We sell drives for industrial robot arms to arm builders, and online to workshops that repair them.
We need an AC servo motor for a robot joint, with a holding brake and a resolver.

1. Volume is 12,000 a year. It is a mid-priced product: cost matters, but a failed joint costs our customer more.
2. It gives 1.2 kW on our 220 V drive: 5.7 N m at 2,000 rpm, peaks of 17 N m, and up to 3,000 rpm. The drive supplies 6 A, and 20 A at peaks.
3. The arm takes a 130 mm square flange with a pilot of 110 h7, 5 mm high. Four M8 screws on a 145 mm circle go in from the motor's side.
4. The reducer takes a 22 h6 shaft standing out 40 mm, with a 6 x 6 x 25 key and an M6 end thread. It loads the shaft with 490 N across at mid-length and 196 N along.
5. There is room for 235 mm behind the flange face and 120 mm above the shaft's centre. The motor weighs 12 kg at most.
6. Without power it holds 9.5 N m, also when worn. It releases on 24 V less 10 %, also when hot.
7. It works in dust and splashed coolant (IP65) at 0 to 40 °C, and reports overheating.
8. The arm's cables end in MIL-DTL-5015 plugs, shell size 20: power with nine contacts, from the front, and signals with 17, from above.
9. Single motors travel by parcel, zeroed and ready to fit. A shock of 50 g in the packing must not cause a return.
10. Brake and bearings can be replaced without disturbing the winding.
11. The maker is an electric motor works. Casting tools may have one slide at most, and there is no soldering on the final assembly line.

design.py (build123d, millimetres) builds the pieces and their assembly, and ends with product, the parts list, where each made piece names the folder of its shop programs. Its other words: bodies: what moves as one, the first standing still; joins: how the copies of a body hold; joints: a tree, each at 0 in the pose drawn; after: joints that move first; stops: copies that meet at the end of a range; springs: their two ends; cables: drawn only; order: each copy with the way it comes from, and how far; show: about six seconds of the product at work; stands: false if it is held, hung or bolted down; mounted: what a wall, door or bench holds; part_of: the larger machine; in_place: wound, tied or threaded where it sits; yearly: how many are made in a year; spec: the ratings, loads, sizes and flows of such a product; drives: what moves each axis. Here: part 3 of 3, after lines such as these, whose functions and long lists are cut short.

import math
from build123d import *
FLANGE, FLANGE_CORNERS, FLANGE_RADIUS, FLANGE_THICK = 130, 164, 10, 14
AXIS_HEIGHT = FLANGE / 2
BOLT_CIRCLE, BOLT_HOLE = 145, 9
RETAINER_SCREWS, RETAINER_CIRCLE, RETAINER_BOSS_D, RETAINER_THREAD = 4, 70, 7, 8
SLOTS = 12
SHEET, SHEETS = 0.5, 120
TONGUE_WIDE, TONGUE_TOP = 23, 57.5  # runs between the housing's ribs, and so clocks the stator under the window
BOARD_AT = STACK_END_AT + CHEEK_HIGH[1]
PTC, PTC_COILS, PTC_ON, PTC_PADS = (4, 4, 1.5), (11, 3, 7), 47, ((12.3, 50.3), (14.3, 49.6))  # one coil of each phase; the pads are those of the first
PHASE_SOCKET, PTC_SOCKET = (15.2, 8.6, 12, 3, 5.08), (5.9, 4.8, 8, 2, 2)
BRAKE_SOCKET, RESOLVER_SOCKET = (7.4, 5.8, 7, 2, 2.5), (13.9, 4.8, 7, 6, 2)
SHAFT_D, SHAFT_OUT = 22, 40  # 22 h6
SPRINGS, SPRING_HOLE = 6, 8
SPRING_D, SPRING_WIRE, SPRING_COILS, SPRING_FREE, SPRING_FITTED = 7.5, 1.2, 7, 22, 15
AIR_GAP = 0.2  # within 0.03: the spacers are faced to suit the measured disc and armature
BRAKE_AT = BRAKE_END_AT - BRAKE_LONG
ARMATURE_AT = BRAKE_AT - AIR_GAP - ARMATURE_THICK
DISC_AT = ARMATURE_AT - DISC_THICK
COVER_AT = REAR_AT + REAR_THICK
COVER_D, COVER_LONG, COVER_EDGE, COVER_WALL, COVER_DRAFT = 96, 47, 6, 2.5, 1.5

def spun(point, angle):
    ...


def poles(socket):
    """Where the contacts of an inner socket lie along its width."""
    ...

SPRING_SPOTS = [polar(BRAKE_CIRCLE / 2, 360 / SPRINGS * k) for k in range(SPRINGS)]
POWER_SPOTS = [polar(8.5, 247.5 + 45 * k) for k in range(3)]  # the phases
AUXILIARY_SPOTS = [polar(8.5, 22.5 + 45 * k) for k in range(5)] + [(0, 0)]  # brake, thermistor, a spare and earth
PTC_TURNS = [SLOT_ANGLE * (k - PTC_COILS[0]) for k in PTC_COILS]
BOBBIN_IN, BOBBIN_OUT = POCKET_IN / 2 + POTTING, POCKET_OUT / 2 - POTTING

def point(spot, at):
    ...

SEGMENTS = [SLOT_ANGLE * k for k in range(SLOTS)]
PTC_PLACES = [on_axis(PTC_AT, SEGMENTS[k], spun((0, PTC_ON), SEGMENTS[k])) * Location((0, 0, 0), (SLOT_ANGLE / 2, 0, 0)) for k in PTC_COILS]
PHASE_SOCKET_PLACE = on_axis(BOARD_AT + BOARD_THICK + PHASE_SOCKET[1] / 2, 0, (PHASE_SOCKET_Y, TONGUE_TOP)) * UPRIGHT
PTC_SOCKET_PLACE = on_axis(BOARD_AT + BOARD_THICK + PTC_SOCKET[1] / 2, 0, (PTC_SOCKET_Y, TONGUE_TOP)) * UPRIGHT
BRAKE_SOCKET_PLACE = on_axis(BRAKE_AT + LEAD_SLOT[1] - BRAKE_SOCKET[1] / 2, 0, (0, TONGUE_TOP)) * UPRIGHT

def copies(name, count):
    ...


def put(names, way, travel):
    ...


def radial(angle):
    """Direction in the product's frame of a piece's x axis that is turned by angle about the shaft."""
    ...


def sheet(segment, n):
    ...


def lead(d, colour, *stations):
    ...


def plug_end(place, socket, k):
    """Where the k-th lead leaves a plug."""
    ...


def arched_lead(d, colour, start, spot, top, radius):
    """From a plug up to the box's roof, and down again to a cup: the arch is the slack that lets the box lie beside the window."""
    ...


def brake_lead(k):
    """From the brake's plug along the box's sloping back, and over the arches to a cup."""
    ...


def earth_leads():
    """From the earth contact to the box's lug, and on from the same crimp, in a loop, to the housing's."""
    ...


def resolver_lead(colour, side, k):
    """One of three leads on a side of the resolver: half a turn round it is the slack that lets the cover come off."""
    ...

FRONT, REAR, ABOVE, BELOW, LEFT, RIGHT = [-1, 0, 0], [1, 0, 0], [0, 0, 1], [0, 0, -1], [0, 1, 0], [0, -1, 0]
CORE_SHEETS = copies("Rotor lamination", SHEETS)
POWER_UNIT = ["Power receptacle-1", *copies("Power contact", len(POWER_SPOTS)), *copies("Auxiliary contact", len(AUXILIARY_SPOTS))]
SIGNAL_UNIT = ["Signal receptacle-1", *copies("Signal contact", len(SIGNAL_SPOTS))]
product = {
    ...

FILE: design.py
    "joins": [
        # the die stacks and counts the laminations, and their baked varnish bonds each stack
        *[[sheet(k, n), sheet(k, n + 1), "glue"] for k in range(SLOTS) for n in range(SHEETS - 1)],
        *[[sheet(k, 0), sheet((k + 1) % SLOTS, 0), "weld"] for k in range(SLOTS)],
        [sheet(0, 0), "Housing-1", "press"],
        *[[sheet(k, SHEETS // 2), "Housing-1", "glue"] for k in range(SLOTS)],
        ["Stator pin-1", "Housing-1", "press"],
        # impregnating varnish holds insulators, liners and coils together
        *[[f"End insulator-{2 * k + 1 + end}", sheet(k, end * (SHEETS - 1)), "glue"] for k in range(SLOTS) for end in (0, 1)],
        *[[f"{name}-{2 * k + j}", f"Coil-{k + 1}", "glue"] for k in range(SLOTS) for j in (1, 2) for name in ("End insulator", "Slot liner")],
        *[[name, "Connection board-1", "solder"] for name in (*copies("Coil", SLOTS), "Phase socket-1", "Thermistor socket-1")],
        *[[f"Thermistor-{j + 1}", f"Coil-{k + 1}", "glue"] for j, k in enumerate(PTC_COILS)],
        *[[a, b, "glue"] for a, b in zip(CORE_SHEETS, CORE_SHEETS[1:])],
        [CORE_SHEETS[0], "Shaft-1", "glue"],
        ["Magnet ring-1", CORE_SHEETS[SHEETS // 4], "glue"],
        ["Magnet ring-2", CORE_SHEETS[3 * SHEETS // 4], "glue"],
        # balance rings and hub are warmed and shrunk on, bearings and keys pressed cold
        *[[name, "Shaft-1", "press"] for name in ("Balance ring-1", "Balance ring-2", "Brake hub-1", "Front bearing inner ring-1", "Rear bearing inner ring-1", "Output key-1", "Hub key-1", "Resolver key-1")],
        ["Shaft circlip-1", "Shaft-1", "snap"],
        ["Shaft seal-1", "Front shield-1", "press"],
        # the brake's coil is potted, and its socket with it
        ["Brake coil-1", "Bobbin-1", "glue"],
        ["Bobbin-1", "Brake body-1", "glue"],
        ["Brake socket-1", "Brake body-1", "glue"],
        *[[f"{name} plug-1", f"{name} socket-1", "snap"] for name in ("Phase", "Thermistor", "Brake", "Resolver")],
    ],
    "joints": [
        {"name": "shaft", "type": "hinge", "on": "frame", "moves": "rotor", "at": [0, 0, AXIS_HEIGHT], "axis": REAR, "after": {"brake": AIR_GAP}},
        {"name": "brake", "type": "slide", "on": "frame", "moves": "armature", "at": [ARMATURE_AT, 0, AXIS_HEIGHT], "axis": REAR, "range": [0, AIR_GAP]},
        {"name": "disc", "type": "slide", "on": "rotor", "moves": "disc", "at": [DISC_AT, 0, AXIS_HEIGHT], "axis": REAR, "range": [0, AIR_GAP], "after": {"brake": AIR_GAP}},
    ],
    "stops": [
        {"joint": "brake", "at": 0, "between": ["Armature-1", "Friction disc-1"]},
        {"joint": "brake", "at": AIR_GAP, "between": ["Armature-1", "Brake body-1"]},
        {"joint": "disc", "at": 0, "between": ["Friction disc-1", "Brake plate-1"]},
        {"joint": "disc", "at": AIR_GAP, "between": ["Friction disc-1", "Armature-1"]},
    ],
    "springs": [{"copy": f"Brake spring-{k + 1}", "from": ["armature", point(s, BRAKE_AT - AIR_GAP)], "to": ["frame", point(s, BRAKE_AT - AIR_GAP + SPRING_FITTED)]}
                for k, s in enumerate(SPRING_SPOTS)],
    "drives": [
        {"joint": "shaft", "by": ["Coil-1", "Magnet ring-1"], "rated": 5.7, "peak": 17, "speed": 18000, "brake": True},
    ],
    # Supply, from the drive in the robot's cabinet:
    #   3 x 220 V, 6 A rated and 20 A peak: power contacts U, V, W, three leads of 1.5 mm2, phase plug, connection board, 3 x 4 coils in star
    #   protective earth: middle contact, green and yellow lead of 1.5 mm2, lug and screw in the box, lug and screw on the housing
    #   24 V DC, 1 A, from the drive's brake output: two contacts of the power receptacle, two leads of 0.5 mm2, brake plug, brake coil
    #   2.5 V, 1 mA, from the drive's isolated thermistor input: two contacts of the power receptacle, two leads, thermistor plug, board, three PTCs in series, one on a coil end of each phase
    #   7 V 10 kHz, 50 mA, from the drive's resolver input: six signal contacts, six leads, resolver plug; the metal cover screens them
    # The robot's battery-backed measurement board counts the resolver's turns.
    # The drive's fuses and current limits protect all of these; the motor has no fuse of its own.
    # The cabinet's stop button cuts the phases and the 24 V, and the springs apply the brake.
    "cables": [
        *[arched_lead(1.8, colour, plug_end(PHASE_SOCKET_PLACE, PHASE_SOCKET, k), POWER_SPOTS[k], 33, 7) for k, colour in enumerate(("red", "black", "white"))],
        *[arched_lead(1, "white", plug_end(PTC_SOCKET_PLACE, PTC_SOCKET, k), AUXILIARY_SPOTS[3 + k], 35 - 3 * k, 7.5 - 1.5 * k) for k in range(2)],
        *[brake_lead(k) for k in range(2)],
        *earth_leads(),
        # inside the motor: the brake's coil to its socket, and the PTCs to the board
        *[lead(0.8, "blue", (point((y, BOBBIN_OUT - 0.5), BRAKE_SOCKET_PLACE.position.X), ABOVE), (point((y, TONGUE_TOP - BRAKE_SOCKET[2]), BRAKE_SOCKET_PLACE.position.X), ABOVE))
          for y in poles(BRAKE_SOCKET)],
        *[lead(0.6, "white", (list((place * Location((-PTC[0] / 2, v, PTC[2] / 2))).position), radial(SEGMENTS[k] + 180)),
               (point(spun((pad[0] + 2, pad[1] - 1), turn), BOARD_AT - 2.5), radial(SEGMENTS[k] + 180)), (point(spun(pad, turn), BOARD_AT), REAR))
          for k, turn, place in zip(PTC_COILS, PTC_TURNS, PTC_PLACES) for v, pad in zip((-0.6, 0.6), PTC_PADS)],
        *[resolver_lead(colour, side, k) for side, colours in ((1, ("red", "black", "yellow")), (-1, ("blue", "orange", "grey"))) for k, colour in enumerate(colours)],
    ],
    "order": [
        *[{"group": f"segment {k + 1}", "steps": [
            {"put": [sheet(k, 0)]},
            *[put(sheet(k, n), REAR, 5) for n in range(1, SHEETS)],
            put(f"Slot liner-{2 * k + 1}", radial(a), 20),
            put(f"Slot liner-{2 * k + 2}", radial(a + 180), 20),
            put(f"End insulator-{2 * k + 1}", FRONT, 20),
            put(f"End insulator-{2 * k + 2}", REAR, 20),
            {"put": [f"Coil-{k + 1}"], "in_place": "wound"}]} for k, a in enumerate(SEGMENTS)],
        {"group": "board", "steps": [{"put": ["Connection board-1"]}, put("Phase socket-1", REAR, 10), put("Thermistor socket-1", REAR, 10)]},
        {"group": "stator", "steps": [
            {"put": ["@segment 1"]},
            *[put(f"@segment {k + 1}", REAR, 95) for k in range(1, SLOTS)],
            put(copies("Thermistor", len(PTC_COILS)), REAR, 20),
            put("@board", REAR, 20)]},
        {"group": "core", "steps": [{"put": CORE_SHEETS[:1]}, *[put(name, REAR, 5) for name in CORE_SHEETS[1:]]]},
        # the finished rotor is magnetised and balanced
        {"group": "rotor", "steps": [
            {"put": ["Shaft-1"]},
            *[put(name, REAR, 180) for name in ("Balance ring-1", "@core", "Magnet ring-1", "Magnet ring-2", "Balance ring-2")],
            put("Hub key-1", radial(0), 20),
            put("Brake hub-1", REAR, 95),
            put(["Rear bearing inner ring-1", "Rear bearing outer ring-1"], REAR, 55),
            put("Resolver key-1", radial(0), 20)]},
        {"group": "drive end", "steps": [
            {"put": ["Front shield-1"]},
            put(["Front bearing inner ring-1", "Front bearing outer ring-1"], REAR, 30),
            put("Bearing retainer-1", REAR, 15),
            put(copies("Retainer screw", RETAINER_SCREWS), REAR, 20),
            put("Body O-ring-1", REAR, 20),
            put("@rotor", REAR, 80),
            put("Shaft circlip-1", FRONT, 55),
            put("Shaft seal-1", FRONT, 50)]},
        {"group": "brake coil", "steps": [{"put": ["Bobbin-1"]}, {"put": ["Brake coil-1"], "in_place": "wound"}]},
        # a mandrel in the body's bore centres the disc while the plate is screwed down; the springs then keep it there
        {"group": "brake", "steps": [
            {"put": ["Brake body-1"]},
            put("@brake coil", FRONT, 25),
            put("Brake socket-1", FRONT, 25),
            put(copies("Brake spring", SPRINGS), FRONT, 20),
            put("Armature-1", FRONT, 20),
            put(copies("Spacer", 3), FRONT, 20),
            put("Friction disc-1", FRONT, 20),
            put("Brake plate-1", FRONT, 20),
            put(copies("Plate screw", 3), FRONT, 30)]},
        {"group": "rear end", "steps": [
            {"put": ["Rear shield-1"]},
            put("Body O-ring-2", FRONT, 20),
            put("Wave spring-1", FRONT, 30),
            put("Bearing O-ring-1", FRONT, 30),
            put("@brake", FRONT, 20),
            put(copies("Brake screw", 3), REAR, 40)]},
        # both receptacles come with their leads, plugs and lugs soldered and crimped on the bench
        {"group": "cover", "steps": [
            {"put": ["Sensor cover-1"]},
            put("Cover O-ring-1", FRONT, 10),
            put("Receptacle gasket-2", ABOVE, 10),
            put(SIGNAL_UNIT, ABOVE, 25),
            put(copies("Receptacle screw", 8)[4:], ABOVE, 25)]},
        {"group": "box", "steps": [
            {"put": ["Terminal box-1"]},
            put("Receptacle gasket-1", FRONT, 10),
            put(POWER_UNIT, FRONT, 25),
            put(copies("Receptacle screw", 8)[:4], FRONT, 25),
            put("Earth lug-2", BELOW, 25),
            put("Earth screw-2", BELOW, 35)]},
        {"put": ["Housing-1"]},
        # the stator goes into the hot housing with its band of epoxy wet
        put("@stator", FRONT, 130),
        put("Stator pin-1", ABOVE, 10),
        put("@drive end", FRONT, 200),
        put(copies("Front screw", 4), FRONT, 30),
        # bearing and spigot guide the rear end before the brake's teeth meet; the shaft is turned until they do
        put("@rear end", REAR, 95),
        put(copies("Rear screw", 4), REAR, 30),
        put(["Resolver stator-1", "Resolver socket-1", "Resolver rotor-1"], REAR, 35),
        put("Tab washer-1", REAR, 15),
        put("Threaded ring-1", REAR, 15),
        # direct current through two phases holds the rotor, and the resolver's stator is turned to zero before it is clamped
        put(copies("Resolver clamp", 2), REAR, 25),
        put("Cable guard-1", REAR, 25),
        put(copies("Clamp screw", 6), REAR, 25),
        # cover and box are held beside their places, on the slack of their leads, while the plugs and the earth lug go in
        put("Resolver plug-1", BELOW, 15),
        put("@cover", REAR, 50),
        put(copies("Cover screw", 4), REAR, 25),
        put("Box gasket-1", ABOVE, 10),
        put("Phase plug-1", ABOVE, 25),
        put("Thermistor plug-1", ABOVE, 25),
        put("Brake plug-1", ABOVE, 25),
        put("Earth lug-1", ABOVE, 10),
        put("Earth screw-1", ABOVE, 20),
        put("@box", ABOVE, 20),
        put(copies("Box screw", 4), ABOVE, 50),
        put("Output key-1", radial(0), 15),
    ],
    "show": [
        {"move": {"brake": AIR_GAP}, "seconds": 0.3},
        {"move": {"disc": AIR_GAP / 2}, "seconds": 0.2},
        {"move": {"shaft": 900}, "seconds": 2.5},
        {"move": {"shaft": 180}, "seconds": 1.8},
        {"move": {"shaft": 270}, "seconds": 0.7},
        {"move": {"disc": 0}, "seconds": 0.2},
        {"move": {"brake": 0}, "seconds": 0.3},
    ],
    "spec": {
        "grams": 10500,
        "size": [SHAFT_OUT + COVER_AT + COVER_LONG, FLANGE, None],
        "mates": [["Front shield-1", f"PCD {BOLT_CIRCLE}"]],
        "volts": 220, "watts": 1200, "ip": 65,
        "loads": [
            {"on": "Shaft-1", "newtons": 490, "way": BELOW, "at": [-SHAFT_OUT / 2, 0, AXIS_HEIGHT + SHAFT_D / 2]},
            {"on": "Shaft-1", "newtons": 196, "way": REAR, "at": [-SHAFT_OUT, 0, AXIS_HEIGHT]},
            {"joint": "shaft", "newton_metres": 17},
        ],
    },
}
